I visited a company that builds racing rigs for home simulators. They want a three-pedal set of clutch, brake and throttle for drivers who have outgrown light plastic pedals. They expect 400 sets a year. Their shop price leaves us a works cost of at most €600.

**Fit.** The set bolts to their flat pedal deck, which has two rows of nine M6 threaded holes, 45 mm apart in the row, with the rows 364 mm apart. It gets 420 mm of width, 500 mm of depth and 340 mm of height at any setting. One person lifts it in, so 12 kg at most. The driver's heels need something to rest against.

**Brake.** Hard braking is 550 N at the pad and must leave no permanent set. The signal must follow how hard the foot presses, not how far. The pad should give 15 to 35 mm and stiffen as it goes. Owners want to change that feel at home with hand tools.

**Throttle and clutch.** Stroke is 40 to 60 mm at the pad's centre, and each must bear a 250 N stamp at the end. The throttle holds at least 10 N at rest and never needs over 100 N, even at its stiffest setting. The clutch should feel like a road car's: a peak of 60 to 120 N, then at least a tenth lighter at the floor.

**Adjustment, with the set still on the deck.** Each pedal's angle changes by at least 15°, in steps under 5°. Each pedal moves 30 mm sideways and 10 mm fore and aft. As delivered, neighbouring pads stand at least 15 mm apart, so that a shoe doesn't catch two.

**Electrical.** One USB lead, under 100 mA at 5 V, with 12 bits on every pedal.

It lives in dry rooms, with dust and street shoes.

We have our own machining, sheet metal and welding, and the usual suppliers for castings, mouldings, rubber, springs, plating, paint, electronics and standard parts.

**Design reasoning**

**Where the foot's force goes**

The brief asks for 550 N on the brake and 250 N on the other two. I size for 640 N and 300 N. With the pads' centres about 215 mm above the pivots, 13° of arm travel gives 215 × 0.227 = 49 mm, the middle of the 40 to 60 mm asked, and the pads stay under 340 mm.

The brake must report force, so a load cell has to carry it. A cell between pad and arm would see the foot directly, but its lead would flex at every stroke. I put the cell at the rear end of the brake's pushrod, where it hardly moves. The pin's height on the arm then sets the rod force. With a lever of only 50 mm, 640 N at the pad would become 640 × 215 / 50 = 2750 N, too much for a 200 kg (1960 N) cell. I pin the rod high, where its lever is 118 mm at full travel. The rod then carries 640 × 215.5 / 118 = 1170 N, and the cell has 1.67 times that.

For the resistance I compare a hydraulic damper, a coil spring and polyurethane. The damper needs a cylinder and seals, which the €600 doesn't favour. A coil is linear, and the brief wants the pedal to stiffen. Polyurethane tubes stiffen as they bulge, and they are sawn from cast stock. I use three, 28 mm across and 109 mm long together, with 36 mm aluminium discs between them. The arm's 7.5° moves the rod 15.8 mm, about 15% of the stack. To change the feel, the owner backs off the collar, pulls the clevis pin, swings the rod up, draws it out of its seat and slides on other tubes.

The rod's force stays inside the frame, but the foot's moment does not. It pulls the rear of the frame down with 640 × 215.5 / 178 = 775 N. Less 78 N for the slope of the push, the pivot lifts with about 700 N. At the highest rear hole the push slopes up by 10.4°, and the hole is only 172 mm behind the pivot, which makes it up to 802 + 115 = 917 N. The brake's bracket therefore has side rails 12.5 mm high running on beside its front bolts, so that its 3 mm front tab doesn't take this in bending alone.

**A clutch that lets go**

A spring straight behind the arm only gets heavier. A spring working past the arm itself would have just 13° in which to lose its leverage, so it would have to start close to dead centre, where small errors change the feel. I put a link and a rocker in between, and the rocker turns 28° for the arm's 13°. The spring's lever on it shrinks from 28 to 13 mm while the spring's force rises from 150 to 545 N. At the pad that is 47 N at rest, about 86 N at the peak and 66 N at the floor. The lever never reaches zero, so the pedal always returns.

The throttle needs only a coil on its rod: 3 mm wire, 19 mm outside, 12 coils, 16.8 N/mm. With 4 mm of preload it gives 16 N at rest and 56 N at the end. Its knurled collar can add 8 mm of preload, which makes 47 and 86 N.

Each arm ends in a fork round a cross shaft with a polyurethane sleeve. One jaw stops the arm at full travel and the other at rest. The preload holds the arm on the rest stop, so the pins have no free play there.

**Moving a pedal while the plate stays put**

One frame for all three pedals would save parts but fix their spacing. I make three modules, 71 mm wide across their brackets, on a common plate. Plain bolts and nuts would mean lifting the plate off the deck to reach the nuts. So each pair of bolts screws into a steel bar that slides in a channel under the plate and cannot turn. The channel is 6.3 mm deep and the plate 10 mm thick. In steel that plate alone would weigh about 10.8 kg after milling, which the 12 kg limit rules out. In aluminium it is under 4 kg.

For the angle, each frame pivots at the front of its bracket and is screwed at the rear into one of seven holes, 9 mm apart. That gives 17.4° on the brake and 21.6° on the others. The screws hold by form, not by friction.

**Sheet where it can be, milling where it must be**

At 400 sets no die or mould pays for itself, and the €600 keeps milling to the parts that need depth. A frame is two flat cheeks of 3 mm S235 held 58 mm apart by shafts. A folded one-piece frame would carry the scatter of its bends into the pivot holes. Flat cheeks are laser cut, reamed where the pivot shaft fits and recessed 1.5 mm for the cross shafts. The brackets are cut and folded with a 3 mm inside radius, and leave 0.35 mm a side for paint and bending scatter. The covers are 1.2 mm stainless.

The arms are milled from 6061-T6 plate and anodised, so their pockets and windows have corners rounded for a cutter. The pads are laser cut from 4 mm aluminium. Clevises, seats and the brake's and throttle's rods are free-cutting steel. Pivot and cross shafts are 42CrMo4.

I buy the load cell, the clutch link's threaded rod, plain bushes, magnets, leads and fasteners. Throttle and clutch use Hall sensors, which have no contacts to wear. Washers and a shim hold each arm to 0.1 mm of end play, so that the magnet gap stays constant. The controller sits inside the brake's frame.

**Putting it together**

Bushes and magnets go in first, and the load cell goes on its seat. Each frame is built lying on one cheek: board, shafts, sleeve and seat, then the second cheek and the cover. The rod slides into its seat (on the clutch, the link is screwed to its rocker), the arm's fork hooks over the sleeve, and the pivot shaft goes in from the side. Pin and pad follow. The collars stay backed off until the arms are pinned. The brackets are bolted to the plate, the frames lowered in and screwed, and the heel stop goes on last.

**Against the brief**

- **Deck:** met; eighteen 6.6 mm holes on its pattern.
- **Room:** met. Width is 380 mm. Depth is about 438 mm with the clutch module fully back and its pedal down. Height is 308 mm with the brake upright.
- **Mass:** met, 10.5 kg calculated.
- **Heels:** met, by a stop 22 mm high.
- **550 N without permanent set:** to be tested, once the bending of the brake's bracket under the 917 N lift is worked out.
- **Brake signal:** the cell carries the whole rod force until the arm meets its stop, at an estimated 720 N on the pad. Whether that stays above 550 N hangs on the tubes' stiffness, so it isn't shown until they are measured.
- **Brake travel:** the stop limits it to about 28.5 mm. I estimate 25 mm at 640 N, but the tubes' stiffness is assumed from their hardness, so this and the stiffening are to be tested.
- **Changing the brake's feel:** hand tools are enough, and the collar can add 8 mm of preload. But the set holds no spare tubes, and other ones must still be added to it.
- **Strokes:** met, 49 mm each.
- **250 N stamp:** to be tested. The sleeves may squeeze by 15 to 30% at 300 N.
- **Throttle force:** met, 16 N at rest and 86 N at the stiffest setting.
- **Clutch force:** met by calculation, 86 N easing to 66 N.
- **Angle:** met, at least 17.4° in steps of 3.6° or less.
- **Sideways:** met, 40 mm each, though a neighbour must sometimes move first. The throttle's last 7 mm to the right need the deck screws beside its bracket left out; with them in, it still has 33 mm.
- **Fore and aft:** met, 16 mm. For its last few millimetres forward the brake needs the heel stop shifted in its slots. In the front 5 mm its hub covers the front bolts, which then take a spanner from the front with the heel stop off.
- **Pad gap:** met, 20 mm.
- **USB supply:** met, 0.2 W or 40 mA.
- **12 bits:** to be tested on all three pedals. The throttle's and clutch's sensors swing 128 mT × 15 mV/mT = 1.9 V of a converter's 3.3 V, which at 12 bits would leave only 11.2. Averaging in firmware isn't sure to supply the rest, so the controller board reads both sensors through a 14-bit converter: 16384 × 1.9 / 3.3 is about 9400 steps, or 13.2 bits. Both pedals must still show their 12 bits above the sensors' own noise. The brake's cell gives only 1.2 mV/V at 640 N, so its amplifier has to be chosen to resolve 0.3 µV/V.
- **Dust and street shoes:** not shown. The covers have openings for the arms and the boards are drawn bare, so the boards need a coating and the set a dust test.
- **Works cost:** not costed; parts, machining, finishes and assembly have to be summed against the €600 before release.

Some weak spots stay open. With its collar fully on, the throttle spring works close to its fatigue limit, so its life must be worked out or the collar's travel cut. The clutch spring comes within about 6 mm of solid with its own collar fully on, so its drawing must limit the solid length. One of the brake's pivot screws has little hand room, and a key has to be tried there. The baseplate has no ground wire of its own and needs one against static.

design.py (build123d, millimetres) builds the pieces and their assembly, and ends with product, the parts list, where each made piece names the folder of its shop programs. Its other words: bodies: what moves as one, the first standing still; joins: how the copies of a body hold; joints: a tree, each at 0 in the pose drawn; flexible: thin and springy; stops: copies that meet at the end of a range; loops: pins that close a linkage; springs: their two ends; cables: drawn only; order: each copy with the way it comes from, and how far; show: about six seconds of the product at work; stands: false if it is held, hung or bolted down; mounted: what a wall, door or bench holds; yearly: how many are made in a year; spec: the ratings, loads, sizes and flows of such a product. Part 1 of 2:

FILE: design.py
"""Three-pedal sim racing set: clutch, load-cell brake and throttle on a slotted baseplate."""
from math import acos, atan2, cos, degrees, dist, radians, sin
from types import SimpleNamespace as Sizes

from build123d import *


def turned(point, angle):
    c, s = cos(radians(angle)), sin(radians(angle))
    return (point[0] * c - point[1] * s, point[0] * s + point[1] * c)


def polar(length, angle, start=(0, 0)):
    return (start[0] + length * cos(radians(angle)), start[1] + length * sin(radians(angle)))


def heading(a, b):
    return degrees(atan2(b[1] - a[1], b[0] - a[0]))


# Baseplate and heel stop
BASE_W, BASE_D, BASE_T, BASE_R, BASE_EDGE = 380, 385, 10, 7, 0.5
RIG_X, RIG_PITCH, RIG_HOLES, M6_CLEAR = 182, 45, 9, 6.6
FRONT_ROWS, FRONT_SLOTS = (-127.5, -113), ((-167, -47), (10, 60), (117, 167))
NUT_BAR = (42, 12, 6)  # slides in a channel under the plate, and takes two bolts from above
CHANNEL_W, CHANNEL_H, CHANNEL_PAST = 12.5, 6.3, 6  # for the nut bars, under the bolt slots and past their ends
CLAMP_AT, CLAMP_REACH = (56, 170), 10  # the USB lead's clamp, and from there to its screw
USB_BOW = (97, 105, 43)  # the lead's slack between socket and clamp lets the brake tilt and slide
HEEL_L, HEEL_D, HEEL_H, HEEL_Y, HEEL_CLIP = 334, 38, 22, -82, 18
HEEL_SCREWS, HEEL_SLOT_AT, HEEL_SLOT_TRAVEL = (-137, 0, 137), 22, 10
M4_CLEAR, M4_SINK, M5_CLEAR, M5_SINK = 4.5, 9, 5.5, 11.2  # countersinks for ISO 10642

# A module's sizes are (rearward, up) from its pivot; a corner is (rearward, up, radius)
SHEET, PIVOT_H, INSIDE = 3, 22.5, 58  # sheet and its bend radius; pivot above the plate; between the cheeks
SIDE_GAP = 0.35  # from a cheek to its bracket: two powder coats and the scatter of the bends
CHEEK_X, BRACKET_X = INSIDE / 2 + SHEET, INSIDE / 2 + 2 * SHEET + SIDE_GAP  # outer faces
ARM_OFFSET, NOSE, RAIL_TOP, CHEEK_FOOT = 12, 8, -10, -16
TILT_FIRST, TILT_PITCH, TILT_HOLES = -2.3, 9, 7
TAB_W, TAB_L, UPRIGHT_PAST = 56, 22, 8.5
FRONT_TAB_L, BOLT_X, BOLT_TRAVEL, FRONT_BOLT, REAR_BOLT = 27, 15, 16, -20, 6  # the rear bolts are measured from the uprights
TOE_R = 5  # the brake bracket's rails run on beside its front bolts and carry the pivot's pull to them
SHAFT_D, SHAFT_HOLE, SHAFT_TAP = 9.95, 10.2, 13  # shafts and rods run in 10 mm bushes
FIT_HOLE, RECESS = 10, 1.5  # pivot shafts and trunnion bushes sit in reamed holes, cross shafts in recesses
CROSS_L, PIVOT_L = INSIDE + 2 * RECESS, 2 * CHEEK_X + 0.2  # the bracket is drawn against the pivot shaft's ends
TILT_SHAFT_D, TILT_STUB_D, TILT_STUB_L, TILT_FLAT, TILT_PLAY = 11, 9, 2.8, 3.5, 0.1  # a flat on each stub keys it in the cheeks
SPACER_D, SPACER_L, SHIM_T, END_PLAY = 20, 23.4, 0.5, 0.1  # shims are chosen to leave this end play at most, which keeps the Hall gap
SLEEVE_D, SLEEVE_L = 18, 57.5
BUSH_OD, BUSH_L, BUSH_FLANGE, BUSH_T, WASHER_T = 12, 10, 18, 1, 2
FORK_INSIDE = 28  # between the clutch's tail plates and the brake's support plates
SEAT_D, SEAT_T, STUB_D, STUB_L, SEAT_PLAY = 22, 10, 7.95, 3.9, 0.4  # a seat's stubs turn in 8 mm bushes
WIDE_SEAT_D = 27  # its flat backs the whole load cell, or the clutch spring

# Covers: sizes are (along the slope, up) from the front edge of the top
COVER_T, COVER_AT, COVER_SLOPE = 1.2, (5, 11), 13
COVER_GAP = 0.25  # to each cheek
COVER_X, NOTCH_W, NOTCH_L, SCALLOP_D = CHEEK_X + COVER_GAP + COVER_T, 23, 53, 12
VENT, VENT_FIRST, VENT_PITCH, VENTS = ((-22.5, 0, 1), (-15, 0, 1), (-17.5, 19, 1), (-22.5, 19, 1)), 16, 24, 5
COLLAR_GAP, SPRING_GAP = (30, 98), (23, 110)  # width and length of the throttle cover's opening

# Arms: sizes are (rearward, up) along the pad's face, which leans back
LEAN, HUB_R, HUB_W = 7, 10, 28
FOOT_W, HEAD_W, TAPER_FROM, TAPER_TO, ARM_TOP = 20, 30, 32, 160, 240
ARM_EDGE, EDGE_FROM = 1, 13  # the chamfer round both sides, and the radius at which it runs out beside the hub
JAW_R, JAW_T, JAW_LAND = 10, 5.5, 3  # a fork round the stop sleeve: its throat and upper jaw
REST_SLOPE, REST_LAND, REST_TIP = 30, 7, 1.5  # its lower jaw
WINDOW_W, WINDOW_R, WINDOW_TOP, SILL = 17, 4.5, 190, 10
POCKET_W, POCKET_R, POCKET_DEEP = 15, 3.5, 8
GROOVE_W, GROOVE_X, GROOVE_FROM, GROOVE_DEEP = 5.5, 4.25, 3, 4
PIN_HOLE, PIN_SPAN, PIN_SEAT_W = 6, 19.8, 13
SLOT_W, SLOT_D, SLOT_RUN, SLOT_ROOM = 8, 45, 60, 1  # for a clevis tongue, with room at its nose
MAGNET_D, MAGNET_T, MAGNET_DEEP = 5, 3, 3.4
MAGNET_R, MAGNET_SPREAD, SENSOR_ANGLE = 26, 11, 9  # one north and one south pole out: +-64 mT over the stroke
PAD_T, PAD_PITCH = 4, 18

# Rods: places are measured from the clevis pin
TONGUE_W, TONGUE_L, BLOCK_EDGE = 7.8, 11, 1
# The clutch link's rear eye slides on the rod, and the collar pushes it: 2 back to 3 on sets the spring's preload from 2.5 to 6
EYE_TONGUE, EYE_L, EYE_BORE, LINK_ROD = 18, 33, 6.1, 65
PIN_D, PIN_HEAD, PIN_HEAD_T, PIN_GRIP, PIN_L, CLIP_GROOVE, CLIP_W = 5.95, 11, 2, 20, 22.5, 5, 0.8  # groove for DIN 6799 5
M3 = Sizes(d=3, pitch=0.5, core=2.5, close=3.4, clear=3.6)
M5 = Sizes(d=5, pitch=0.8, core=4.2)
M6 = Sizes(d=6, pitch=1, core=5, nut=3, flats=10, block=14, clevis=29, engaged=12, collar=28, boss=(14, 3), spigot=(12, 3))
M8 = Sizes(d=8, pitch=1.25, core=6.8, nut=4, flats=13, block=16, clevis=34, engaged=14, collar=32, boss=(20, 4), spigot=(10, 2))
COLLAR_T, PRELOAD_TRAVEL, RUN_OUT, ROD_PAST = 5, 8, 3, 5
ROD_FLATS, ROD_FLATS_L = 8, 4.5  # for a spanner, on the brake rod's tail, which stays behind its guide bush
DISC_D, DISC_T, DISC_BORE = 36, 2.5, 10.2
TUBE_D, TUBE_BORE, TUBE_L, TUBE_PRELOAD = 28, 10.5, (25, 38, 46), 0.4  # 85 Shore A: 640 N at the pad after 25 mm, the stop at 720 N
CELL_D, CELL_T, CELL_BORE, CELL_TAP, CELL_SCREWS = 25, 10, 10.5, 6, ((0, -9), (0, 9))

# Clutch linkage
ROCKER_AT, LINK_END, CLUTCH_TIE = (157, 6), (158, 45), (108.5, 22)
CRANK_END = polar(32, 40, ROCKER_AT)
ROCKER_PLAY, ROCKER_SLOT_D = 0.7, 56  # end play between its two washers, and the round of its slots
ROCKER_W = FORK_INSIDE - 2 * (WASHER_T + BUSH_T) - ROCKER_PLAY
ROCKER_JOINTS = [(pin, way, ROCKER_SLOT_D, polar(out, way, pin), way) for pin, way, out in ((LINK_END, 170, 20), (CRANK_END, -10, 17))]  # pin, way, slot
ROCKER = ((145, -5, 11), (168, -5, 11), (192, 24, 8), (184, 46, 6), (145, 64, 12))
TAIL = ((99, 13, 7), (146, 5, 7), (153, -7, 7), (252.5, -12.5, 2), (261.5, 8, 2), (187, 43, 2), (187, 29, 6), (99, 31, 7))
TAIL_WINDOW = ((198, 4, 1.5), (237, 2, 1.5), (194, 24, 1.5))
PLUNGER_FLANGE, PLUNGER_FROM, PLUNGER_T = 25, 11, 3
PLUNGER_HEAD, PLUNGER_NOSE, PLUNGER_EDGE = 18, 9, 4  # its pin lies 1.5 diameters from the edges, and the chamfer swings clear in the rocker
SPIGOT_D, SPIGOT_L = 17, 10  # centres the clutch spring

# Brake support
BRAKE_TIES = ((214, 17), (250, 23))
SUPPORT = ((203, 5, 9), (268, 13, 9), (257, 65.5, 2), (240, 70, 2), (229, 35, 6), (203, 26, 9))

# Boards
BOARD_T, STANDOFF_D, M3_CLEAR = 1.6, 4.2, 3.2
LEAD_D, TIE_X = 3, 8  # each sensor's lead is tied to a tilt shaft
HALL = Sizes(at=(25.5, -2), size=(25, 22), holes=((-8.5, -6.5), (8.5, -6.5)), standoff=5)
CONTROLLER = Sizes(at=(95, 1), size=(72, 32), holes=[(x, y) for x in (-32, 32) for y in (-10, 10)], standoff=10)
HALL_PADS, CELL_SOCKET = (0, -8), (31.5, 0)  # where a Hall lead is soldered, and the load cell's JST PH plug goes in
# Place on the board, and window in the cheek: Micro-Fit 3.0 plugs with their latches up, and a USB mini-B plug
SOCKETS = {"clutch": ((-19, -2), (11, 16)), "throttle": ((-3, -2), (11, 16)), "usb": ((16, -2), (14, 11))}

# A module stands "at" a place on the baseplate, 20 mm from pad to pad; "slots" is how far its bolts can go across
CLUTCH = Sizes(
    name="Clutch", at=(-119, -31.5), slots=(-142, -72), side=1, tilt_r=143, travel=13, stop=(52.5, 5), pin=(59, 76), seat=(249, 0), thread=M6,
    rake=30, knee=(33, 130), face=33, front=(), back=((46, ARM_TOP, 5), (57, 165, 200), (57, 82, 40), (37.5, 41, 7)),
    window=108, pocket=(46, 69), groove=52, slot_rise=0, slot_way=0, pad_at=(0, 212.5),
    pad=((-35, -56, 4), (35, -56, 4), (35, 28, 5), (16, 55, 3), (-35, 55, 5)),
    cheek=((151, CHEEK_FOOT, 8), (166, -1, 8), (166, 13, 8)), cover_l=98, cover_screws=(),
    flange=((0, -4, 0), (15, -14, 3), (67, -16, 4), (78, -28, 2), (92, -18, 3), (113, -19, 3), (113, -6, 3), (98, -6, 1)))
BRAKE = Sizes(
    name="Brake", at=(3, -42.5), slots=(-32, 38), side=1, tilt_r=178, travel=7.5, stop=(47, 7), pin=(63, 109.5), slope=-17.5, collar_at=54, thread=M8,
    rake=26.5, knee=(34, 150), face=34, front=(), back=((47, ARM_TOP, 5), (58, 108, 120), (31, 38, 7)),
    window=140, pocket=(67, 97), groove=39, slot_rise=0, slot_way=75, pad_at=(-10, 215.5),  # unpinned, the rod swings up and out to change the tubes
    pad=((-45, -55, 5), (57, -55, 5), (57, 16, 5), (29, 58, 6), (-57, 58, 6), (-57, -28, 5)),
    cheek=((190, CHEEK_FOOT, 20), (260, 12, 10), (260, 34, 10)), cover_l=141, cover_screws=((30, 6), (118, 15)),
    flange=((0, -4, 0), (13, -14, 8), (29, -18, 5), (46, -12, 0), (60, -18, 5), (96, -18, 5), (111, -31, 5), (126, -18, 5), (141, -12, 3)))
THROTTLE = Sizes(
    name="Throttle", at=(139, -12), slots=(92, 162), side=-1, tilt_r=143, travel=13, stop=(52.5, 5), pin=(15, 47.5), slope=-14, collar_at=52, thread=M6,
    rake=8.5, knee=(1.5, 200), face=-25, front=((-25, 165, 20),),
    back=((-12, ARM_TOP, 5), (-8, 168, 60), (19, 102, 70), (19, 68, 15), (14, 58, 7), (17, 48, 8), (17, 33, 7)),
    window=141, pocket=(65, 96), groove=39, slot_rise=26, slot_way=26, pad_at=(2, 215),
    pad=((-47, -51, 4), (36, -51, 4), (49, -26, 30), (40, 53, 5), (-32, 53, 4), (-47, 14, 10)),
    cheek=((150, CHEEK_FOOT, 10), (177, 1, 10), (169, 29, 10)), cover_l=120, cover_screws=((66, 13), (100, 11)),
    flange=((0, -4, 0), (8, -10, 5), (26, -16, 5), (42, -11, 5), (57, -19, 5), (78, -18, 5), (93, -31, 5), (106, -17, 5), (120, -8, 3)))
PEDALS = (CLUTCH, BRAKE, THROTTLE)

# What follows from these
LINK_L = dist(CLUTCH.pin, LINK_END)
CLUTCH.slope, CLUTCH.collar_at = heading(CLUTCH.pin, LINK_END), LINK_L - EYE_L - M6.spigot[1] - COLLAR_T
DISCS = [BRAKE.collar_at + COLLAR_T + k * DISC_T + sum(TUBE_L[:k]) for k in range(4)]
CLUTCH.reach, BRAKE.reach, THROTTLE.reach = dist(CRANK_END, CLUTCH.seat), DISCS[3] + DISC_T + CELL_T + SEAT_T / 2, 150  # pin to seat
BRAKE.seat, THROTTLE.seat = (polar(p.reach, p.slope, p.pin) for p in (BRAKE, THROTTLE))
CLUTCH_SPRING = Sizes(wire=4, outer=25.5, coils=7, start=PLUNGER_FROM + PLUNGER_T, preload=4)  # 47 N at the pad, rising to 86 and easing to 66
THROTTLE_SPRING = Sizes(wire=3, outer=19, coils=12, start=THROTTLE.collar_at + COLLAR_T, preload=4)
CLUTCH_SPRING.fitted, THROTTLE_SPRING.fitted = CLUTCH.reach - SEAT_T / 2 - CLUTCH_SPRING.start, THROTTLE.reach - SEAT_T / 2 - THROTTLE_SPRING.start
CLUTCH.ties, BRAKE.ties, THROTTLE.ties = (CLUTCH_TIE, ROCKER_AT), BRAKE_TIES, ()
for p in PEDALS:
    p.tilt_at, p.rod_end = polar(p.tilt_r, TILT_FIRST), p.reach + SEAT_T / 2 + ROD_PAST
    p.thread_end = p.collar_at + COLLAR_T + p.thread.spigot[1] + PRELOAD_TRAVEL + RUN_OUT
    p.bolts = (FRONT_BOLT, p.tilt_r + UPRIGHT_PAST + REAR_BOLT)
FRONT_CUTS = [(a, b, y) for y in FRONT_ROWS for a, b in FRONT_SLOTS]
BOLT_CUTS = [(*p.slots, p.at[1] + y) for p in PEDALS for y in p.bolts]
CHANNELS = [(a - CHANNEL_PAST, b + CHANNEL_PAST, y) for a, b, y in BOLT_CUTS]
BASE_TAPS = [(x, HEEL_Y - HEEL_SLOT_AT) for x in HEEL_SCREWS] + [(CLAMP_AT[0] + CLAMP_REACH, CLAMP_AT[1])]
UP = (Align.CENTER, Align.CENTER, Align.MIN)
DOWN = (Align.CENTER, Align.CENTER, Align.MAX)


def outline(*corners):
    with BuildSketch() as sketch:
        Polygon(*[c[:2] for c in corners], align=None)
        for u, v, radius in corners:
            if radius:
                fillet(sketch.vertices().sort_by_distance((u, v, 0))[0], radius)
    return sketch.sketch


def holes(d, *places):
    with Locations(*places):
        Circle(d / 2, mode=Mode.SUBTRACT)


def tapped(t, depth):
    Hole(t.d / 2, depth)
    Hole(t.core / 2, depth + 3)


def ring(outer, bore, length, edge=0):
    with BuildPart() as part:
        Cylinder(outer / 2, length, align=UP)
        if edge:
            chamfer(part.edges().filter_by(GeomType.CIRCLE), edge)
        Hole(bore / 2)
    return part.part


def make_baseplate():
    with BuildPart() as plate:
        with BuildSketch():
            RectangleRounded(BASE_W, BASE_D, BASE_R)
        extrude(amount=BASE_T)
        chamfer(plate.edges().group_by(Axis.Z)[0] + plate.edges().group_by(Axis.Z)[-1], BASE_EDGE)
        for slots, width, height in ((FRONT_CUTS + BOLT_CUTS, M6_CLEAR, BASE_T), (CHANNELS, CHANNEL_W, CHANNEL_H)):
            with BuildSketch():
                for a, b, y in slots:
                    with Locations(((a + b) / 2, y)):
                        SlotCenterToCenter(b - a, width)
            extrude(amount=height, mode=Mode.SUBTRACT)
        with GridLocations(2 * RIG_X, RIG_PITCH, 2, RIG_HOLES):
            Hole(M6_CLEAR / 2)
        with Locations(*BASE_TAPS):
            Hole(4 / 2)  # M4
    return plate.part


def make_heel_stop():
    """Its length lies along y, its upright at x = 0."""
    sink = (M4_SINK - M4_CLEAR) / 2
    with BuildPart() as stop:
        with BuildSketch(Plane.XZ):
            add(outline((0, 0, 2 * SHEET), (0, HEEL_H, 0), (-SHEET, HEEL_H, 0), (-SHEET, SHEET, SHEET), (-HEEL_D, SHEET, 0), (-HEEL_D, 0, 0)))
        extrude(amount=HEEL_L / 2, both=True)
        fillet(stop.edges().filter_by(Axis.X).group_by(Axis.Z)[-1], SHEET)
        chamfer(stop.edges().filter_by(Axis.Z).group_by(Axis.X)[0], HEEL_CLIP)
        for width, depth, taper in ((M4_SINK, sink, 45), (M4_CLEAR, SHEET, 0)):
            with BuildSketch(Plane.XY.offset(SHEET)):
                with Locations(*[(-HEEL_SLOT_AT, y) for y in HEEL_SCREWS]):
                    SlotCenterToCenter(HEEL_SLOT_TRAVEL, width)
            extrude(amount=-depth, taper=taper, mode=Mode.SUBTRACT)
    return stop.part


def bracket(p):
    tilt_r = p.tilt_r
    tilts = [polar(tilt_r, TILT_FIRST + k * degrees(TILT_PITCH / tilt_r)) for k in range(TILT_HOLES)]
    (y, z), front, rear, floor = tilts[-1], -NOSE - FRONT_TAB_L, tilt_r + UPRIGHT_PAST, -PIVOT_H
    toe = ((-NOSE, RAIL_TOP, TOE_R), (front, RAIL_TOP, TOE_R), (front, floor, 0)) if p is BRAKE else ((-NOSE, floor, 0),)
    with BuildPart() as part:
        with BuildSketch(Plane.YZ):
            add(outline(*toe, (rear, floor, 0), (rear, 22, 120), (y + 6, z + 10, 4), (y - 6, z + 10, 4), (tilt_r - 20, 6, 20),
                        (tilt_r - 38, RAIL_TOP, 30), (27, RAIL_TOP, 30), (3.5, NOSE, NOSE), (-NOSE, NOSE, NOSE)))
            add(outline((tilt_r - 28, -10, 1.5), (tilt_r - 9, -10, 2), (tilt_r - 11, 5, 2)), mode=Mode.SUBTRACT)
            holes(M5_CLEAR, (0, 0), *tilts)
        extrude(amount=BRACKET_X, both=True)
        fillet(part.edges().filter_by(Axis.Y).group_by(Axis.Z)[0], 2 * SHEET)
        with BuildSketch(Plane.XZ):
            with Locations((0, floor + SHEET)):
                RectangleRounded(2 * (BRACKET_X - SHEET), tilt_r, SHEET, align=(Align.CENTER, Align.MIN))
        extrude(amount=2 * tilt_r, both=True, mode=Mode.SUBTRACT)
        with BuildSketch(Plane.XY.offset(floor)):
            for root, end in ((-NOSE, front), (rear, rear + TAB_L)):
                corners = (-TAB_W / 2, root, 0), (TAB_W / 2, root, 0), (TAB_W / 2, end, 5), (-TAB_W / 2, end, 5)
                add(outline(*corners[::1 if end > root else -1]))
        extrude(amount=SHEET)
        with BuildSketch(Plane.XY.offset(floor)):
            with Locations(*[(x, y) for x in (-BOLT_X, BOLT_X) for y in p.bolts]):
                SlotCenterToCenter(BOLT_TRAVEL, M6_CLEAR, rotation=90)
        extrude(amount=SHEET, mode=Mode.SUBTRACT)
    return part.part


def make_nut_bar():
    with BuildPart() as bar:
        Box(*NUT_BAR, align=UP)
        with Locations((-BOLT_X, 0), (BOLT_X, 0)):
            Hole(M6.d / 2)
    return bar.part


def on_board(board, place):
    return (board.at[0] + place[0], board.at[1] + place[1])


def keyed(play=0):
    """A tilt shaft's stub, or its hole."""
    with BuildSketch() as sketch:
        Circle(TILT_STUB_D / 2 + play)
        split(bisect_by=Plane.XZ.offset(TILT_FLAT + play), keep=Keep.BOTTOM)
    return sketch.sketch


def cheek(p, side, board=None):
    under_cover = (COVER_AT[0], COVER_AT[1] - 2.5)
    with BuildPart() as part:
        with BuildSketch(Plane.YZ):
            add(outline((-NOSE, CHEEK_FOOT, NOSE), *p.cheek, (*polar(max(p.flange)[0] + 3, COVER_SLOPE, under_cover), 10),
                        (*polar(-(NOSE + COVER_AT[0]) / cos(radians(COVER_SLOPE)), COVER_SLOPE, under_cover), NOSE)))
            holes(FIT_HOLE, (0, 0))
            holes(M5_CLEAR, p.stop, *p.ties)
            with Locations(p.tilt_at):
                add(keyed(TILT_PLAY), mode=Mode.SUBTRACT)
            if p.cover_screws:
                holes(M3.d, *p.cover_screws)
            if p is THROTTLE:
                holes(FIT_HOLE, p.seat)
            if board:
                holes(STANDOFF_D, *[on_board(board, h) for h in board.holes])
            if board is CONTROLLER:
                for place, window in SOCKETS.values():
                    with Locations(on_board(board, place)):
                        RectangleRounded(*window, 1, mode=Mode.SUBTRACT)
        extrude(amount=SHEET)
        with BuildSketch(Plane.YZ.offset(SHEET if side < 0 else 0)):
            with Locations(p.stop, *p.ties):
                Circle(FIT_HOLE / 2)
        extrude(amount=side * RECESS, mode=Mode.SUBTRACT)
    return part.part


def fork_plate(corners, p, window=None):
    with BuildPart() as plate:
        with BuildSketch(Plane.YZ):
            add(outline(*corners))
            holes(SHAFT_HOLE, *p.ties)
            holes(FIT_HOLE, p.seat)
            if window:
                add(outline(*window), mode=Mode.SUBTRACT)
        extrude(amount=SHEET)
    return plate.part


def cover(p):
    def on_flange(place):
        return turned((place[0] - COVER_AT[0], place[1] - COVER_AT[1]), -COVER_SLOPE)

    with BuildPart() as part:
        with BuildSketch(Plane.YZ):
            add(outline((0, 0, 0), *p.flange, (p.cover_l, 0, 0)))
            holes(SCALLOP_D, on_flange(p.stop))
            holes(M5_CLEAR, on_flange(CLUTCH_TIE)) if p is CLUTCH else holes(M3.clear, *map(on_flange, p.cover_screws))
        extrude(amount=COVER_X, both=True)
        fillet(part.edges().filter_by(Axis.Y).group_by(Axis.Z)[-1], 2 * COVER_T)
        with BuildSketch(Plane.XZ):
            with Locations((0, -COVER_T)):
                RectangleRounded(2 * (COVER_X - COVER_T), INSIDE, COVER_T, align=(Align.CENTER, Align.MAX))
        extrude(amount=2 * p.cover_l, both=True, mode=Mode.SUBTRACT)
        with BuildSketch():
            with Locations((p.side * ARM_OFFSET, 0)):
                for width, length in (COLLAR_GAP, SPRING_GAP) if p is THROTTLE else ((NOTCH_W, NOTCH_L),):
                    RectangleRounded(width, 2 * length, 2)
            if p is BRAKE:
                with Locations(*[(0, VENT_FIRST + k * VENT_PITCH) for k in range(VENTS)]):
                    add(outline(*VENT))
        extrude(amount=-COVER_T, mode=Mode.SUBTRACT)
    return part.part

def pad(p):
    with BuildPart() as part:
        with BuildSketch():
            add(outline(*p.pad))
        extrude(amount=PAD_T)
        with Locations((0, -PAD_PITCH / 2, PAD_T), (0, PAD_PITCH / 2, PAD_T)):
            CounterSinkHole(M5_CLEAR / 2, M5_SINK / 2, counter_sink_angle=90)
    return part.part

def fork(p):
    """The corners of two jaws round the stop sleeve: the upper meets it at full travel, the lower at rest."""
    reach, way, r = dist((0, 0), p.stop), heading((0, 0), p.stop) + LEAN, SLEEVE_D / 2
    throat, touch = reach - JAW_R, polar(r, -90 - REST_SLOPE, (reach, 0))
    upper = (reach + JAW_LAND, r + JAW_T, 2), (reach + JAW_LAND, r, REST_TIP), (throat, r, JAW_R)
    lower = (*polar((throat - touch[0]) / cos(radians(REST_SLOPE)), -REST_SLOPE, touch), JAW_R), (*polar(REST_LAND, -REST_SLOPE, touch), REST_TIP)
    return [(*turned(c, way + p.travel), c[2]) for c in upper] + [(*turned(c, way), c[2]) for c in lower]


def arm_profile(p):
    shin, jaws = polar(HUB_R, 180 - p.rake), fork(p)
    knee, tip = polar((p.knee[0] - shin[0]) / sin(radians(p.rake)), 90 - p.rake, shin), jaws[-1][:2]
    heel = polar(HUB_R, heading((0, 0), tip) - degrees(acos(HUB_R / dist((0, 0), tip))))
    with BuildSketch() as sketch:
        add(outline((*shin, 0), (*knee, p.knee[1]), *p.front, (p.face, ARM_TOP, 2), *p.back, *jaws, (*heel, 0)))
        Circle(HUB_R)
    return sketch.sketch


def profile_at(p, z, turn=0):
    return (Edge.make_line((-ARM_TOP, z), (ARM_TOP, z)) & arm_profile(p).face().rotate(Axis.Z, turn)).vertices()


def window_front(p):
    return min(v.X for v in profile_at(p, p.window))


def shin_plane(p):
    """The sloping front face above the hub."""
    return Plane((0, *polar(HUB_R, 180 - p.rake)), x_dir=(1, 0, 0), z_dir=(0, *polar(1, 180 - p.rake)))


def magnets(p):
    return [polar(MAGNET_R, SENSOR_ANGLE + LEAN + p.travel / 2 + s * MAGNET_SPREAD) for s in (-1, 1)] if p is not BRAKE else []


def arm_joint(p):
    pin = turned(p.pin, LEAN)
    return pin, 0, SLOT_D, polar((SLOT_D - p.thread.block) / 2 - SLOT_ROOM, p.slot_rise, pin), p.slot_way


def pin_joint(pin, way, slot_d, slot_at, slot_way):
    """A reamed hole, a seat on each side that is open toward the rod, and a slot for the rod's tongue."""
    with BuildSketch(Plane.YZ.offset(PIN_SPAN / 2), Plane.YZ.offset(-PIN_SPAN / 2 - HUB_R)) as seats:
        SlotCenterPoint(polar(HUB_R, way, pin), pin, PIN_SEAT_W)
    with BuildPart() as cuts:
        extrude(seats.sketch, amount=HUB_R)
        with Locations(Plane.YZ * Pos(*pin)):
            Cylinder(PIN_HOLE / 2, HEAD_W)
        with BuildSketch(Plane.YZ):
            SlotCenterPoint(polar(SLOT_RUN / 2, slot_way, slot_at), slot_at, slot_d)
        extrude(amount=SLOT_W / 2, both=True)
    return cuts.part


def arm(p):
    half = [(FOOT_W / 2, -HUB_R), (FOOT_W / 2, TAPER_FROM), (HEAD_W / 2, TAPER_TO), (HEAD_W / 2, ARM_TOP)]
    with BuildPart() as part:
        with BuildSketch(Plane.YZ):
            add(arm_profile(p))
        extrude(amount=HEAD_W / 2, both=True)
        with BuildSketch(Plane.XZ):
            Polygon(*half, *[(-x, z) for x, z in half[::-1]], align=None)
        extrude(amount=ARM_TOP, both=True, mode=Mode.INTERSECT)
        edges = [e for side in part.faces() if abs(side.normal_at().X) > 0.9 for e in side.edges()]
        chamfer([e for e in edges if edges.count(e) == 1], ARM_EDGE)
        with BuildSketch(Plane.YZ):
            add(arm_profile(p))
            Circle(EDGE_FROM, mode=Mode.INTERSECT)
        extrude(amount=FOOT_W / 2, both=True)
        with Locations(Plane.YZ):
            Cylinder(HUB_R, HUB_W)
            Hole(BUSH_OD / 2)
        with BuildSketch(Plane.XZ.offset(-window_front(p) - SILL)) as window:
            with Locations((0, p.window)):
                RectangleRounded(WINDOW_W, WINDOW_TOP - p.window, WINDOW_R, align=(Align.CENTER, Align.MIN))
        extrude(amount=ARM_TOP, both=True, mode=Mode.SUBTRACT)
        extrude(window.sketch, amount=2 * SILL, dir=(0, -1, -1), mode=Mode.SUBTRACT)
        with BuildSketch(shin_plane(p).offset(-POCKET_DEEP)):
            with Locations((0, sum(p.pocket) / 2)):
                RectangleRounded(POCKET_W, p.pocket[1] - p.pocket[0], POCKET_R)
        extrude(amount=3 * POCKET_DEEP, mode=Mode.SUBTRACT)
        with BuildSketch(shin_plane(p).offset(-GROOVE_DEEP)):
            with Locations(*[(x, (GROOVE_FROM + p.groove) / 2) for x in (-GROOVE_X, GROOVE_X)]):
                SlotOverall(p.groove - GROOVE_FROM, GROOVE_W, rotation=90)
        extrude(amount=2 * GROOVE_DEEP, mode=Mode.SUBTRACT)
        add(pin_joint(*arm_joint(p)), mode=Mode.SUBTRACT)
        with Locations(Plane.XZ):
            with Locations(*[(p.pad_at[0], p.pad_at[1] + s * PAD_PITCH / 2) for s in (-1, 1)]):
                Hole(5 / 2)  # M5
        for place in magnets(p):
            with Locations(Plane((p.side * FOOT_W / 2, *place), z_dir=(p.side, 0, 0))):
                Hole(MAGNET_D / 2 + 0.05, MAGNET_DEEP)
    return part.part


def make_rocker():
    with BuildPart() as rocker:
        with BuildSketch(Plane.YZ):
            add(outline(*ROCKER))
            holes(BUSH_OD, ROCKER_AT)
        extrude(amount=ROCKER_W / 2, both=True)
        for joint in ROCKER_JOINTS:
            add(pin_joint(*joint), mode=Mode.SUBTRACT)
    return rocker.part


def clevis(t, tongue, length, bore=None):
    with BuildPart() as part:
        with Locations((0, 0, tongue)):
            Box(t.block, t.block, length - tongue, align=UP)
        chamfer(part.edges().filter_by(Axis.X).group_by(Axis.Z)[-1], BLOCK_EDGE)
        with BuildSketch(Plane.YZ):
            Rectangle(t.block, tongue, align=(Align.CENTER, Align.MIN))
            Circle(t.block / 2)
            holes(PIN_HOLE, (0, 0))
        extrude(amount=TONGUE_W / 2, both=True)
        with Locations((0, 0, length)):
            Hole(bore / 2, t.engaged + 2) if bore else tapped(t, t.engaged + 2)
    return part.part


def make_clevis_pin():
    with BuildPart() as pin:
        Cylinder(PIN_HEAD / 2, PIN_HEAD_T, align=DOWN)
        Cylinder(PIN_D / 2, PIN_L, align=UP)
        chamfer(pin.edges().group_by(Axis.Z)[0] + pin.edges().group_by(Axis.Z)[-1], 0.4)
        with Locations((0, 0, PIN_GRIP)):
            add(ring(PIN_HEAD, CLIP_GROOVE, CLIP_W), mode=Mode.SUBTRACT)
    return pin.part


def collar(t):
    with BuildPart() as part:
        Cylinder(t.collar / 2, COLLAR_T, align=UP)  # knurled
        chamfer(part.edges().filter_by(GeomType.CIRCLE), 0.5)
        Cylinder(t.boss[0] / 2, t.boss[1], align=DOWN)
        Cylinder(t.spigot[0] / 2, COLLAR_T + t.spigot[1], align=UP)
        Hole(t.d / 2)
    return part.part


def rod(p):
    t = p.thread
    with BuildPart() as part:
        with Locations((0, 0, t.clevis - t.engaged)):
            Cylinder(t.d / 2, p.thread_end - t.clevis + t.engaged, align=UP)
        chamfer(part.edges().group_by(Axis.Z)[0], 0.8)
        with Locations((0, 0, p.thread_end)):
            Cylinder(SHAFT_D / 2, p.rod_end - p.thread_end, align=UP)
        chamfer(part.edges().group_by(Axis.Z)[-1], 0.5)
        if p is BRAKE:
            with BuildSketch(Plane.XY.offset(p.rod_end)):
                Rectangle(2 * SHAFT_D, 2 * SHAFT_D)
                Rectangle(2 * SHAFT_D, ROD_FLATS, mode=Mode.SUBTRACT)
            extrude(amount=-ROD_FLATS_L, mode=Mode.SUBTRACT)
    return part.part


def make_plunger():
    with BuildPart() as plunger:
        with Locations((0, 0, -PLUNGER_NOSE)):
            Cylinder(PLUNGER_HEAD / 2, PLUNGER_NOSE + PLUNGER_FROM, align=UP)
            chamfer(plunger.edges().group_by(Axis.Z)[0], PLUNGER_EDGE)
            Box(TONGUE_W, 2 * PLUNGER_HEAD, PLUNGER_NOSE + PLUNGER_FROM, align=UP, mode=Mode.INTERSECT)
        with Locations((0, 0, PLUNGER_FROM)):
            Cylinder(PLUNGER_FLANGE / 2, PLUNGER_T, align=UP)
            Cylinder(SPIGOT_D / 2, PLUNGER_T + SPIGOT_L, align=UP)
            Cylinder(SHAFT_D / 2, CLUTCH.rod_end - PLUNGER_FROM, align=UP)
        chamfer(plunger.edges().group_by(Axis.Z)[-1], 0.5)
        with Locations(Plane.YZ):
            Hole(PIN_HOLE / 2)
    return plunger.part


def seat_width(span):
    return span - 2 * BUSH_T - SEAT_PLAY


def seat(span, bore_x, d, screws=()):
    """Swivels on its two stubs, and guides a rod."""
    with BuildPart() as part:
        with Locations(Plane.YZ):
            Cylinder(d / 2, seat_width(span))
            Cylinder(STUB_D / 2, seat_width(span) + 2 * STUB_L)
        Box(2 * span, d, SEAT_T, mode=Mode.INTERSECT)
        with Locations((bore_x, 0)):
            Hole(BUSH_OD / 2)
        if screws:
            with Locations(*screws):
                Hole(M3.close / 2)
    return part.part


def shaft(length):
    with BuildPart() as part:
        Cylinder(SHAFT_D / 2, length)
        chamfer(part.edges().filter_by(GeomType.CIRCLE), 0.3)
        with Locations(*part.faces().filter_by(Plane.XY)):
            tapped(M5, SHAFT_TAP)
    return part.part


def make_tilt_shaft():
    with BuildPart() as part:
        Cylinder(TILT_SHAFT_D / 2, INSIDE)
        extrude(keyed(), amount=INSIDE / 2 + TILT_STUB_L, both=True)
        ends = part.faces().filter_by(Plane.XY).sort_by(Axis.Z)
        with Locations(*[Plane((0, 0, end.center().Z), z_dir=end.normal_at()) for end in (ends[0], ends[-1])]):
            tapped(M5, SHAFT_TAP)
    return part.part


def bare_board(b):
    with BuildPart() as board:
        with BuildSketch():
            Rectangle(*b.size)
            holes(M3_CLEAR, *b.holes)
        extrude(amount=BOARD_T)
    return board.part


def make_bracket(): return bracket(CLUTCH)
def make_brake_bracket(): return bracket(BRAKE)
def make_clutch_left_cheek(): return cheek(CLUTCH, -1)
def make_clutch_right_cheek(): return cheek(CLUTCH, 1, HALL)
def make_brake_left_cheek(): return cheek(BRAKE, -1)
def make_brake_right_cheek(): return cheek(BRAKE, 1, CONTROLLER)
def make_throttle_left_cheek(): return cheek(THROTTLE, -1, HALL)
def make_throttle_right_cheek(): return cheek(THROTTLE, 1)
def make_tail_plate(): return fork_plate(TAIL, CLUTCH, TAIL_WINDOW)
def make_support_plate(): return fork_plate(SUPPORT, BRAKE)
def make_clutch_cover(): return cover(CLUTCH)
def make_brake_cover(): return cover(BRAKE)
def make_throttle_cover(): return cover(THROTTLE)
def make_clutch_pad(): return pad(CLUTCH)
def make_brake_pad(): return pad(BRAKE)
def make_throttle_pad(): return pad(THROTTLE)
def make_clutch_arm(): return arm(CLUTCH)
def make_brake_arm(): return arm(BRAKE)
def make_throttle_arm(): return arm(THROTTLE)
def make_clevis(): return clevis(M6, TONGUE_L, M6.clevis)
def make_brake_clevis(): return clevis(M8, TONGUE_L, M8.clevis)
def make_link_eye(): return clevis(M6, EYE_TONGUE, EYE_L, EYE_BORE)
def make_collar(): return collar(M6)
def make_brake_collar(): return collar(M8)
def make_brake_rod(): return rod(BRAKE)
def make_throttle_rod(): return rod(THROTTLE)
def make_short_seat(): return seat(FORK_INSIDE, 0, WIDE_SEAT_D)
def make_brake_seat(): return seat(FORK_INSIDE, 0, WIDE_SEAT_D, CELL_SCREWS)
def make_long_seat(): return seat(INSIDE, -ARM_OFFSET, SEAT_D)
def make_cross_shaft(): return shaft(CROSS_L)
def make_pivot_shaft(): return shaft(PIVOT_L)
def make_spacer(): return ring(SPACER_D, SHAFT_HOLE, SPACER_L, 0.3)
def make_fork_spacer(): return ring(SPACER_D, SHAFT_HOLE, FORK_INSIDE, 0.3)
def make_stop_sleeve(): return ring(SLEEVE_D, 10, SLEEVE_L)
def make_disc(): return ring(DISC_D, DISC_BORE, DISC_T)
def make_short_elastomer(): return ring(TUBE_D, TUBE_BORE, TUBE_L[0] + TUBE_PRELOAD)
def make_middle_elastomer(): return ring(TUBE_D, TUBE_BORE, TUBE_L[1] + TUBE_PRELOAD)
def make_long_elastomer(): return ring(TUBE_D, TUBE_BORE, TUBE_L[2] + TUBE_PRELOAD)
def make_clutch_spring(s=CLUTCH_SPRING): return ring(s.outer, s.outer - 2 * s.wire, s.fitted)
def make_throttle_spring(s=THROTTLE_SPRING): return ring(s.outer, s.outer - 2 * s.wire, s.fitted)
def make_hall_board(): return bare_board(HALL)
def make_controller_board(): return bare_board(CONTROLLER)


# Bought parts
def screw(d, length, head, height, key, style="cap"):
    with BuildPart() as part:
        if style == "countersunk":
            Cone(d / 2, head / 2, height, align=DOWN)
        else:
            Cylinder(head / 2, height, align=UP)
            fillet(part.edges().group_by(Axis.Z)[-1], 0.8 * height if style == "button" else 0.4)
        Cylinder(d / 2, length, align=DOWN)
        with BuildSketch(part.faces().sort_by(Axis.Z)[-1]):
            RegularPolygon(key / 2, 6, major_radius=False)
        extrude(amount=-0.55 * height, mode=Mode.SUBTRACT)
    return part.part


def nut(d, flats, height):
    with BuildPart() as part:
        with BuildSketch():
            RegularPolygon(flats / 2, 6, major_radius=False)
            holes(d, (0, 0))
        extrude(amount=height)
    return part.part


def make_nyloc_nut():
    with BuildPart() as part:
        add(nut(5, 8, 4.7))
        add(ring(7.2, 5, 6.2))
    return part.part


def flanged_bush(bore, outer, length, flange):
    with BuildPart() as part:
        add(ring(flange, bore, BUSH_T))
        with Locations((0, 0, BUSH_T - length)):
            add(ring(outer, bore, length))
    return part.part


def make_bolt():
    with BuildPart() as bolt:
        Cylinder(14.2 / 2, 1.1, align=UP)
        Cylinder(M6.d / 2, 12, align=DOWN)
        with BuildSketch():
            RegularPolygon(M6.flats / 2, 6, major_radius=False)
        extrude(amount=6.6)
    return bolt.part


def make_shoulder_screw():
    with BuildPart() as part:
        with Locations((0, 0, 20)):
            add(screw(5.98, 20, 10, 4.5, 3))
        Cylinder(3.86 / 2, 2.4, align=DOWN)
        with Locations((0, 0, -2.4)):
            Cylinder(5 / 2, 7.1, align=DOWN)
    return part.part


def make_clip():
    with BuildPart() as clip:
        add(ring(11, CLIP_GROOVE, 0.7))
        Box(11, 4.1, 2, align=(Align.MIN, Align.CENTER, Align.CENTER), mode=Mode.SUBTRACT)
    return clip.part


def make_load_cell():
    with BuildPart() as cell:
        with Locations((0, 0, 1)):
            add(ring(CELL_D, CELL_BORE, CELL_T - 1, 0.5))
        add(ring(16, CELL_BORE, 1))  # the load button
        with Locations(*[(*at, CELL_T) for at in CELL_SCREWS]):
            Hole(M3.d / 2, CELL_TAP)
    return cell.part


def make_cable_tie():
    """Round a shaft along x, and a lead in front of it."""
    with BuildPart() as tie:
        with BuildSketch(Plane.YZ):
            with Locations((-LEAD_D / 2, 0)):
                SlotCenterToCenter(LEAD_D, TILT_SHAFT_D + 2)
                SlotCenterToCenter(LEAD_D, TILT_SHAFT_D, mode=Mode.SUBTRACT)
        extrude(amount=2.5 / 2, both=True)
        with Locations((0, -LEAD_D, TILT_SHAFT_D / 2)):
            Box(4.7, 5, 3.6, align=UP)
    return tie.part


def make_cable_clamp():
    """A P-clip drawn shut, round a 4 mm lead along y."""
    with BuildPart() as clamp:
        with BuildSketch(Plane.XZ):
            Rectangle(CLAMP_REACH + 5, 2.4, align=(Align.MIN, Align.MIN))
            with Locations((0, 3.2)):
                Circle(3.2)
                Circle(2, mode=Mode.SUBTRACT)
        extrude(amount=5, both=True)
        with Locations((CLAMP_REACH, 0)):
            Hole(4.4 / 2)
    return clamp.part


def make_usb_plug():
    with BuildPart() as plug:
        Box(28, 16, 8, align=(Align.MIN, Align.CENTER, Align.CENTER))
        fillet(plug.edges().filter_by(Axis.X), 2)
        with Locations((28, 0, 0)):
            Box(12, 12, 4.5, align=(Align.MIN, Align.CENTER, Align.CENTER))  # USB-A shell
    return plug.part


# Places
def module(p, x=0, at=(0, 0)):
    return Pos(p.at[0] + x, p.at[1] + at[0], BASE_T + PIVOT_H + at[1])


def across(p, x, at=(0, 0), way=1):
    """With z across the module, to the right or (-1) to the left."""
    return module(p, x, at) * Rot(0, 90 * way, 0)


def middle(p):
    return p.side * ARM_OFFSET


def on_arm(p):
    return module(p, middle(p)) * Rot(-LEAN, 0, 0)


def on_pad(p):
    return on_arm(p) * Pos(p.pad_at[0], p.face, p.pad_at[1]) * Rot(90, 0, 0)


def on_rod(p, s=0):
    return module(p, middle(p), p.pin) * Rot(p.slope - 90, 0, 0) * Pos(0, 0, s)


def on_guide(p, s=0):
    """Along the rod that slides in the seat: for the clutch, the plunger."""
    if p is not CLUTCH:
        return on_rod(p, s)
    return module(p, middle(p), CRANK_END) * Rot(heading(CRANK_END, p.seat) - 90, 0, 0) * Pos(0, 0, s)


def board_place(p, b):
    way = p.side if b is CONTROLLER else -p.side  # the controller's sockets face the cheek, a Hall sensor faces the arm
    x = p.side * (CHEEK_X - b.standoff - BOARD_T * (b is CONTROLLER))
    return module(p, x, b.at) * Plane((0, 0, 0), x_dir=(0, way, 0), z_dir=(way, 0, 0)).location


SIDES = (-1, 1)
BARS = [(p.at[0], p.at[1] + y) for p in PEDALS for y in p.bolts]
PIVOTS, STOPS, TILTS = [(p, (0, 0)) for p in PEDALS], [(p, p.stop) for p in PEDALS], [(p, p.tilt_at) for p in PEDALS]
TIES = [(p, at) for p in PEDALS for at in p.ties]
HEAD_X = [BRACKET_X] * 3 + [CHEEK_X] * 3 + [COVER_X] + [CHEEK_X] * 3 + [BRACKET_X] * 3  # where the screws of pivots, stops, ties and tilts bear
PINS = [(p, p.pin) for p in PEDALS] + [(CLUTCH, CRANK_END)]
STANDOFFS = [(p, b, on_board(b, h)) for p, b in ((CLUTCH, HALL), (THROTTLE, HALL), (BRAKE, CONTROLLER)) for h in b.holes]
TRUNNIONS = [(p, s, s * INSIDE / 2 if p is THROTTLE else middle(p) + s * FORK_INSIDE / 2) for p in PEDALS for s in SIDES]
USB_AT = (120, 225, 4)

if __name__ == "__main__":
    foot, cross_shaft, pivot_shaft, tilt_shaft = make_bracket(), make_cross_shaft(), make_pivot_shaft(), make_tilt_shaft()
    spacer, fork_spacer, sleeve, disc, nut_bar = make_spacer(), make_fork_spacer(), make_stop_sleeve(), make_disc(), make_nut_bar()
    tail, support, eye, knob = make_tail_plate(), make_support_plate(), make_clevis(), make_collar()

    bush, trunnion_bush, guide_bush = flanged_bush(10, BUSH_OD, BUSH_L, BUSH_FLANGE), flanged_bush(8, FIT_HOLE, 4, 15), ring(BUSH_OD, 10, SEAT_T)
    pin, clip, hall, washer, shim = make_clevis_pin(), make_clip(), make_hall_board(), ring(20, 10.5, WASHER_T), ring(16, 10, SHIM_T)

    side_screw, cell_screw, cover_screw = screw(5, 12, 8.5, 5, 4), screw(3, 14, 5.5, 3, 2.5), screw(3, 5, 5.5, 3, 2.5)
    pad_screw, heel_screw = screw(5, 16, M5_SINK, 3.1, 3, "countersunk"), screw(4, 12, 8.96, 2.48, 2.5, "countersunk")
    bolt, board_screw, cable_tie = make_bolt(), screw(3, 6, 5.7, 1.65, 2, "button"), make_cable_tie()
    assembly = Compound(children=[
        Pos(0, 0, 0) * make_baseplate(),  # Baseplate-1
        Pos(0, HEEL_Y, BASE_T) * Rot(0, 0, 90) * make_heel_stop(),  # Heel stop-1
        *[Pos(x, HEEL_Y - HEEL_SLOT_AT, BASE_T + SHEET - 0.02) * heel_screw for x in HEEL_SCREWS],  # Heel screw
        *[module(p) * foot for p in (CLUTCH, THROTTLE)],  # Bracket
        module(BRAKE) * make_brake_bracket(),  # Brake bracket-1
        *[Pos(x + s * BOLT_X, y, BASE_T + SHEET) * bolt for x, y in BARS for s in SIDES],  # Bolt
        *[Pos(x, y, CHANNEL_H - NUT_BAR[2]) * nut_bar for x, y in BARS],  # Nut bar
        module(CLUTCH, -CHEEK_X) * make_clutch_left_cheek(),  # Clutch left cheek-1
        module(CLUTCH, INSIDE / 2) * make_clutch_right_cheek(),  # Clutch right cheek-1
        module(BRAKE, -CHEEK_X) * make_brake_left_cheek(),  # Brake left cheek-1
        module(BRAKE, INSIDE / 2) * make_brake_right_cheek(),  # Brake right cheek-1
        module(THROTTLE, -CHEEK_X) * make_throttle_left_cheek(),  # Throttle left cheek-1
        module(THROTTLE, INSIDE / 2) * make_throttle_right_cheek(),  # Throttle right cheek-1
        *[across(p, 0) * pivot_shaft for p in PEDALS],  # Pivot shaft
        *[across(p, 0, at) * cross_shaft for p, at in STOPS + TIES],  # Cross shaft
        *[across(p, 0, at) * Rot(0, 0, 90) * tilt_shaft for p, at in TILTS],  # Tilt shaft
        *[across(p, s * x, at, s) * side_screw for (p, at), x in zip(PIVOTS + STOPS + TIES + TILTS, HEAD_X) for s in SIDES],  # Side screw
        *[across(p, -SLEEVE_L / 2, p.stop) * sleeve for p in PEDALS],  # Stop sleeve
        *[across(p, -p.side * INSIDE / 2, at, p.side) * spacer for p, at in PIVOTS + TIES],  # Spacer
        *[across(p, -p.side * (INSIDE / 2 - SPACER_L), at, p.side) * shim for p, at in PIVOTS + TIES],  # Shim
        *[across(p, middle(p) - FORK_INSIDE / 2, at) * fork_spacer for p, at in TIES if at != ROCKER_AT],  # Fork spacer
        *[across(p, middle(p) + s * (INSIDE / 2 - ARM_OFFSET + END_PLAY * (s != p.side)), way=-s) * washer for p in PEDALS for s in SIDES],  # Washer
        *[across(CLUTCH, ARM_OFFSET + s * FORK_INSIDE / 2, ROCKER_AT, -s) * washer for s in SIDES],  # Washer
        *[across(p, middle(p) + s * HUB_W / 2, way=s) * bush for p in PEDALS for s in SIDES],  # Bush
        *[across(CLUTCH, ARM_OFFSET + s * ROCKER_W / 2, ROCKER_AT, s) * bush for s in SIDES],  # Bush
        *[on_guide(p, p.reach - SEAT_T / 2) * guide_bush for p in PEDALS],  # Guide bush
        *[across(p, x, p.seat, -s) * trunnion_bush for p, s, x in TRUNNIONS],  # Trunnion bush
        module(CLUTCH, 0, COVER_AT) * Rot(COVER_SLOPE, 0, 0) * make_clutch_cover(),  # Clutch cover-1
        module(BRAKE, 0, COVER_AT) * Rot(COVER_SLOPE, 0, 0) * make_brake_cover(),  # Brake cover-1
        module(THROTTLE, 0, COVER_AT) * Rot(COVER_SLOPE, 0, 0) * make_throttle_cover(),  # Throttle cover-1
        *[across(p, s * COVER_X, at, s) * cover_screw for p in PEDALS for s in SIDES for at in p.cover_screws],  # Cover screw
        on_arm(CLUTCH) * make_clutch_arm(),  # Clutch arm-1
        on_arm(BRAKE) * make_brake_arm(),  # Brake arm-1
        on_arm(THROTTLE) * make_throttle_arm(),  # Throttle arm-1
        on_pad(CLUTCH) * make_clutch_pad(),  # Clutch pad-1
        on_pad(BRAKE) * make_brake_pad(),  # Brake pad-1
        on_pad(THROTTLE) * make_throttle_pad(),  # Throttle pad-1
        *[on_pad(p) * Pos(0, s * PAD_PITCH / 2, PAD_T) * pad_screw for p in PEDALS for s in SIDES],  # Pad screw
        *[on_arm(p) * Pos(p.side * (FOOT_W / 2 - MAGNET_DEEP), *at) * Rot(0, 90 * p.side, 0) * extrude(Circle(MAGNET_D / 2), MAGNET_T) for p in PEDALS for at in magnets(p)],  # Magnet
        *[across(p, middle(p) + PIN_SPAN / 2, at, -1) * pin for p, at in PINS],  # Clevis pin
        *[across(p, middle(p) + PIN_SPAN / 2 - PIN_GRIP - 0.05, at, -1) * Rot(0, 0, -90) * clip for p, at in PINS],  # Clip
        *[on_rod(p) * eye for p in (CLUTCH, THROTTLE)],  # Clevis
        on_rod(BRAKE) * make_brake_clevis(),  # Brake clevis-1
        on_rod(CLUTCH, LINK_L) * Rot(180, 0, 0) * make_link_eye(),  # Link eye-1
        on_rod(CLUTCH, M6.clevis - M6.engaged + LINK_ROD) * extrude(Circle(M6.d / 2), -LINK_ROD),  # Clutch rod-1
        on_rod(BRAKE) * make_brake_rod(),  # Brake rod-1
        on_rod(THROTTLE) * make_throttle_rod(),  # Throttle rod-1
        *[on_rod(p, p.collar_at) * knob for p in (CLUTCH, THROTTLE)],  # Collar
        on_rod(BRAKE, BRAKE.collar_at) * make_brake_collar(),  # Brake collar-1
        *[on_rod(p, s) * nut(M6.d, M6.flats, M6.nut) for p in (CLUTCH, THROTTLE) for s in (M6.clevis, p.collar_at - M6.boss[1] - M6.nut)],  # Lock nut
        *[on_rod(BRAKE, s) * nut(M8.d, M8.flats, M8.nut) for s in (M8.clevis, BRAKE.collar_at - M8.boss[1] - M8.nut)],  # Brake lock nut
        on_guide(CLUTCH, CLUTCH.reach) * make_short_seat(),  # Short seat-1
        on_guide(BRAKE, BRAKE.reach) * make_brake_seat(),  # Brake seat-1
        on_guide(THROTTLE, THROTTLE.reach) * Pos(ARM_OFFSET, 0, 0) * make_long_seat(),  # Long seat-1
        on_guide(THROTTLE, THROTTLE_SPRING.start) * make_throttle_spring(),  # Throttle spring-1
        *[module(CLUTCH, ARM_OFFSET + x) * tail for x in (-FORK_INSIDE / 2 - SHEET, FORK_INSIDE / 2)],  # Tail plate
        module(CLUTCH, ARM_OFFSET) * make_rocker(),  # Rocker-1
        on_guide(CLUTCH) * make_plunger(),  # Plunger-1
        on_guide(CLUTCH, CLUTCH_SPRING.start) * make_clutch_spring(),  # Clutch spring-1
        across(CLUTCH, ARM_OFFSET + 10, LINK_END, -1) * make_shoulder_screw(),  # Link screw-1
        across(CLUTCH, ARM_OFFSET + 10, LINK_END) * ring(10, 5.3, 1),  # Link washer-1
        across(CLUTCH, ARM_OFFSET + 11, LINK_END) * make_nyloc_nut(),  # Link nut-1
        *[module(BRAKE, ARM_OFFSET + x) * support for x in (-FORK_INSIDE / 2 - SHEET, FORK_INSIDE / 2)],  # Support plate
        *[on_rod(BRAKE, s) * disc for s in DISCS[:3]],  # Disc
        on_rod(BRAKE, DISCS[3]) * disc,  # Thrust disc-1
        on_rod(BRAKE, DISCS[0] + DISC_T - TUBE_PRELOAD / 2) * make_short_elastomer(),  # Short elastomer-1
        on_rod(BRAKE, DISCS[1] + DISC_T - TUBE_PRELOAD / 2) * make_middle_elastomer(),  # Middle elastomer-1
        on_rod(BRAKE, DISCS[2] + DISC_T - TUBE_PRELOAD / 2) * make_long_elastomer(),  # Long elastomer-1
        on_rod(BRAKE, DISCS[3] + DISC_T) * make_load_cell(),  # Load cell-1
        *[on_rod(BRAKE, BRAKE.reach + SEAT_T / 2) * Pos(*at) * cell_screw for at in CELL_SCREWS],  # Cell screw
        *[board_place(p, HALL) * hall for p in (CLUTCH, THROTTLE)],  # Hall board
        board_place(BRAKE, CONTROLLER) * make_controller_board(),  # Controller board-1
        *[across(p, p.side * CHEEK_X, at, -p.side) * ring(STANDOFF_D, 3, b.standoff) for p, b, at in STANDOFFS[:4]],  # Short standoff
        *[across(p, p.side * CHEEK_X, at, -p.side) * ring(STANDOFF_D, 3, b.standoff) for p, b, at in STANDOFFS[4:]],  # Long standoff
        *[across(p, p.side * (CHEEK_X - b.standoff - BOARD_T), at, -p.side) * board_screw for p, b, at in STANDOFFS],  # Board screw
        *[module(p, -p.side * TIE_X, at) * cable_tie for p, at in TILTS],  # Cable tie
        Pos(*CLAMP_AT, BASE_T) * make_cable_clamp(),  # Cable clamp-1
        Pos(*BASE_TAPS[-1], BASE_T + 2.4) * ring(9, 4.3, 0.8),  # Clamp washer-1
        Pos(*BASE_TAPS[-1], BASE_T + 3.2) * screw(4, 12, 7.6, 2.2, 2.5, "button"),  # Clamp screw-1
        Pos(USB_AT) * make_usb_plug(),  # USB plug-1
    ])


def copies(name, *numbers):
    return [f"{name}-{n}" for n in numbers]


def spot(place):
    return list(place.position)


def made(material, finish, *names, **more):
    return {name: {"folder": name.lower().replace(" ", "_"), "material": material, "finish": finish, **more} for name in names}


def thread(t, start, end, male=False):
    return {"male": male, "d": t.d, "pitch": t.pitch, "from": [0, 0, start], "to": [0, 0, end]}


def put(names, way=None, travel=30):
    """One step for each name."""
    return [{"put": [name], "from": list(way), "travel": travel} if way else {"put": [name]} for name in names]


def axis(place, sign=1):
    return list(Plane(place).z_dir * sign)


def side_screws(*shafts, side):
    return put(copies("Side screw", *[2 * n - (side < 0) for n in shafts]), (side, 0, 0), 18)


def board_steps(board, standoffs, screws, side):
    inward = (-side, 0, 0)
    return [*put(standoffs, (side, 0, 0), 12), *put([board], inward), *put(copies("Board screw", *screws), inward, 10)]


def seat_group(p, n, name, *more):
    return {"group": f"seat {n}", "steps": [*put([name]), *put([f"Guide bush-{n}"], axis(on_guide(p))), *more]}


def bushed(plate, n):
    return {"group": plate, "steps": [*put([plate]), *put([f"Trunnion bush-{n}"], RIGHT if n % 2 else LEFT)]}


def pin_steps(p, n):
    return [*put([f"Clevis pin-{n}"], RIGHT, 25), *put([f"Clip-{n}"], (0, 1, 0), 14)]


def cover_steps(p, left=(), right=()):
    return [*put([f"{p.name} cover-1"], ABOVE, 50), *put(copies("Cover screw", *left), LEFT, 10), *put(copies("Cover screw", *right), RIGHT, 10)]


def tie_lead(n):
    return {"put": [f"Cable tie-{n}"], "in_place": "tied"}


def arm_group(p, n, magnet_copies=()):
    return {"group": f"{p.name} arm", "steps": [
        *put([f"{p.name} arm-1"]), *put(copies("Magnet", *magnet_copies), (p.side, 0, 0)), *put([f"Bush-{2 * n - 1}"], LEFT), *put([f"Bush-{2 * n}"], RIGHT)]}


def mount_arm(p, n):
    """The pivot shaft is pushed through from the side, and picks up washers, shim and spacer."""
    return [*put([f"@{p.name} arm"], axis(on_rod(p), -1), 80), *put([f"Washer-{2 * n - 1}", f"Washer-{2 * n}", f"Spacer-{n}", f"Shim-{n}"], FRONT),
            *put([f"Pivot shaft-{n}"], (p.side, 0, 0), 70), *pin_steps(p, n), *put([f"{p.name} pad-1"] + copies("Pad screw", 2 * n - 1, 2 * n), axis(on_pad(p)))]


def mount_frame(p, n):
    return [*put([f"@{p.name}"], ABOVE, 120), *side_screws(n, 10 + n, side=-1), *side_screws(n, 10 + n, side=1)]


def hinge(name, on, moves, place, **more):
    return {"name": name, "type": "hinge", "on": on, "moves": moves, "at": spot(place), "axis": [-1, 0, 0], **more}


def slide(name, on, moves, p, s, **more):
    return {"name": name, "type": "slide", "on": on, "moves": moves, "at": spot(on_guide(p, s)), "axis": axis(on_guide(p)), **more}


def spring(copy, p, first, start, second, end):
    return {"copy": copy, "from": [first, spot(on_guide(p, start))], "to": [second, spot(on_guide(p, end))]}


def cable(d, *through):
    return {"d": d, "finish": "black rubber", "through": [["frame", list(point), list(way)] for point, way in through]}


def socket(name):
    return spot(module(BRAKE, INSIDE / 2, on_board(CONTROLLER, SOCKETS[name][0])))
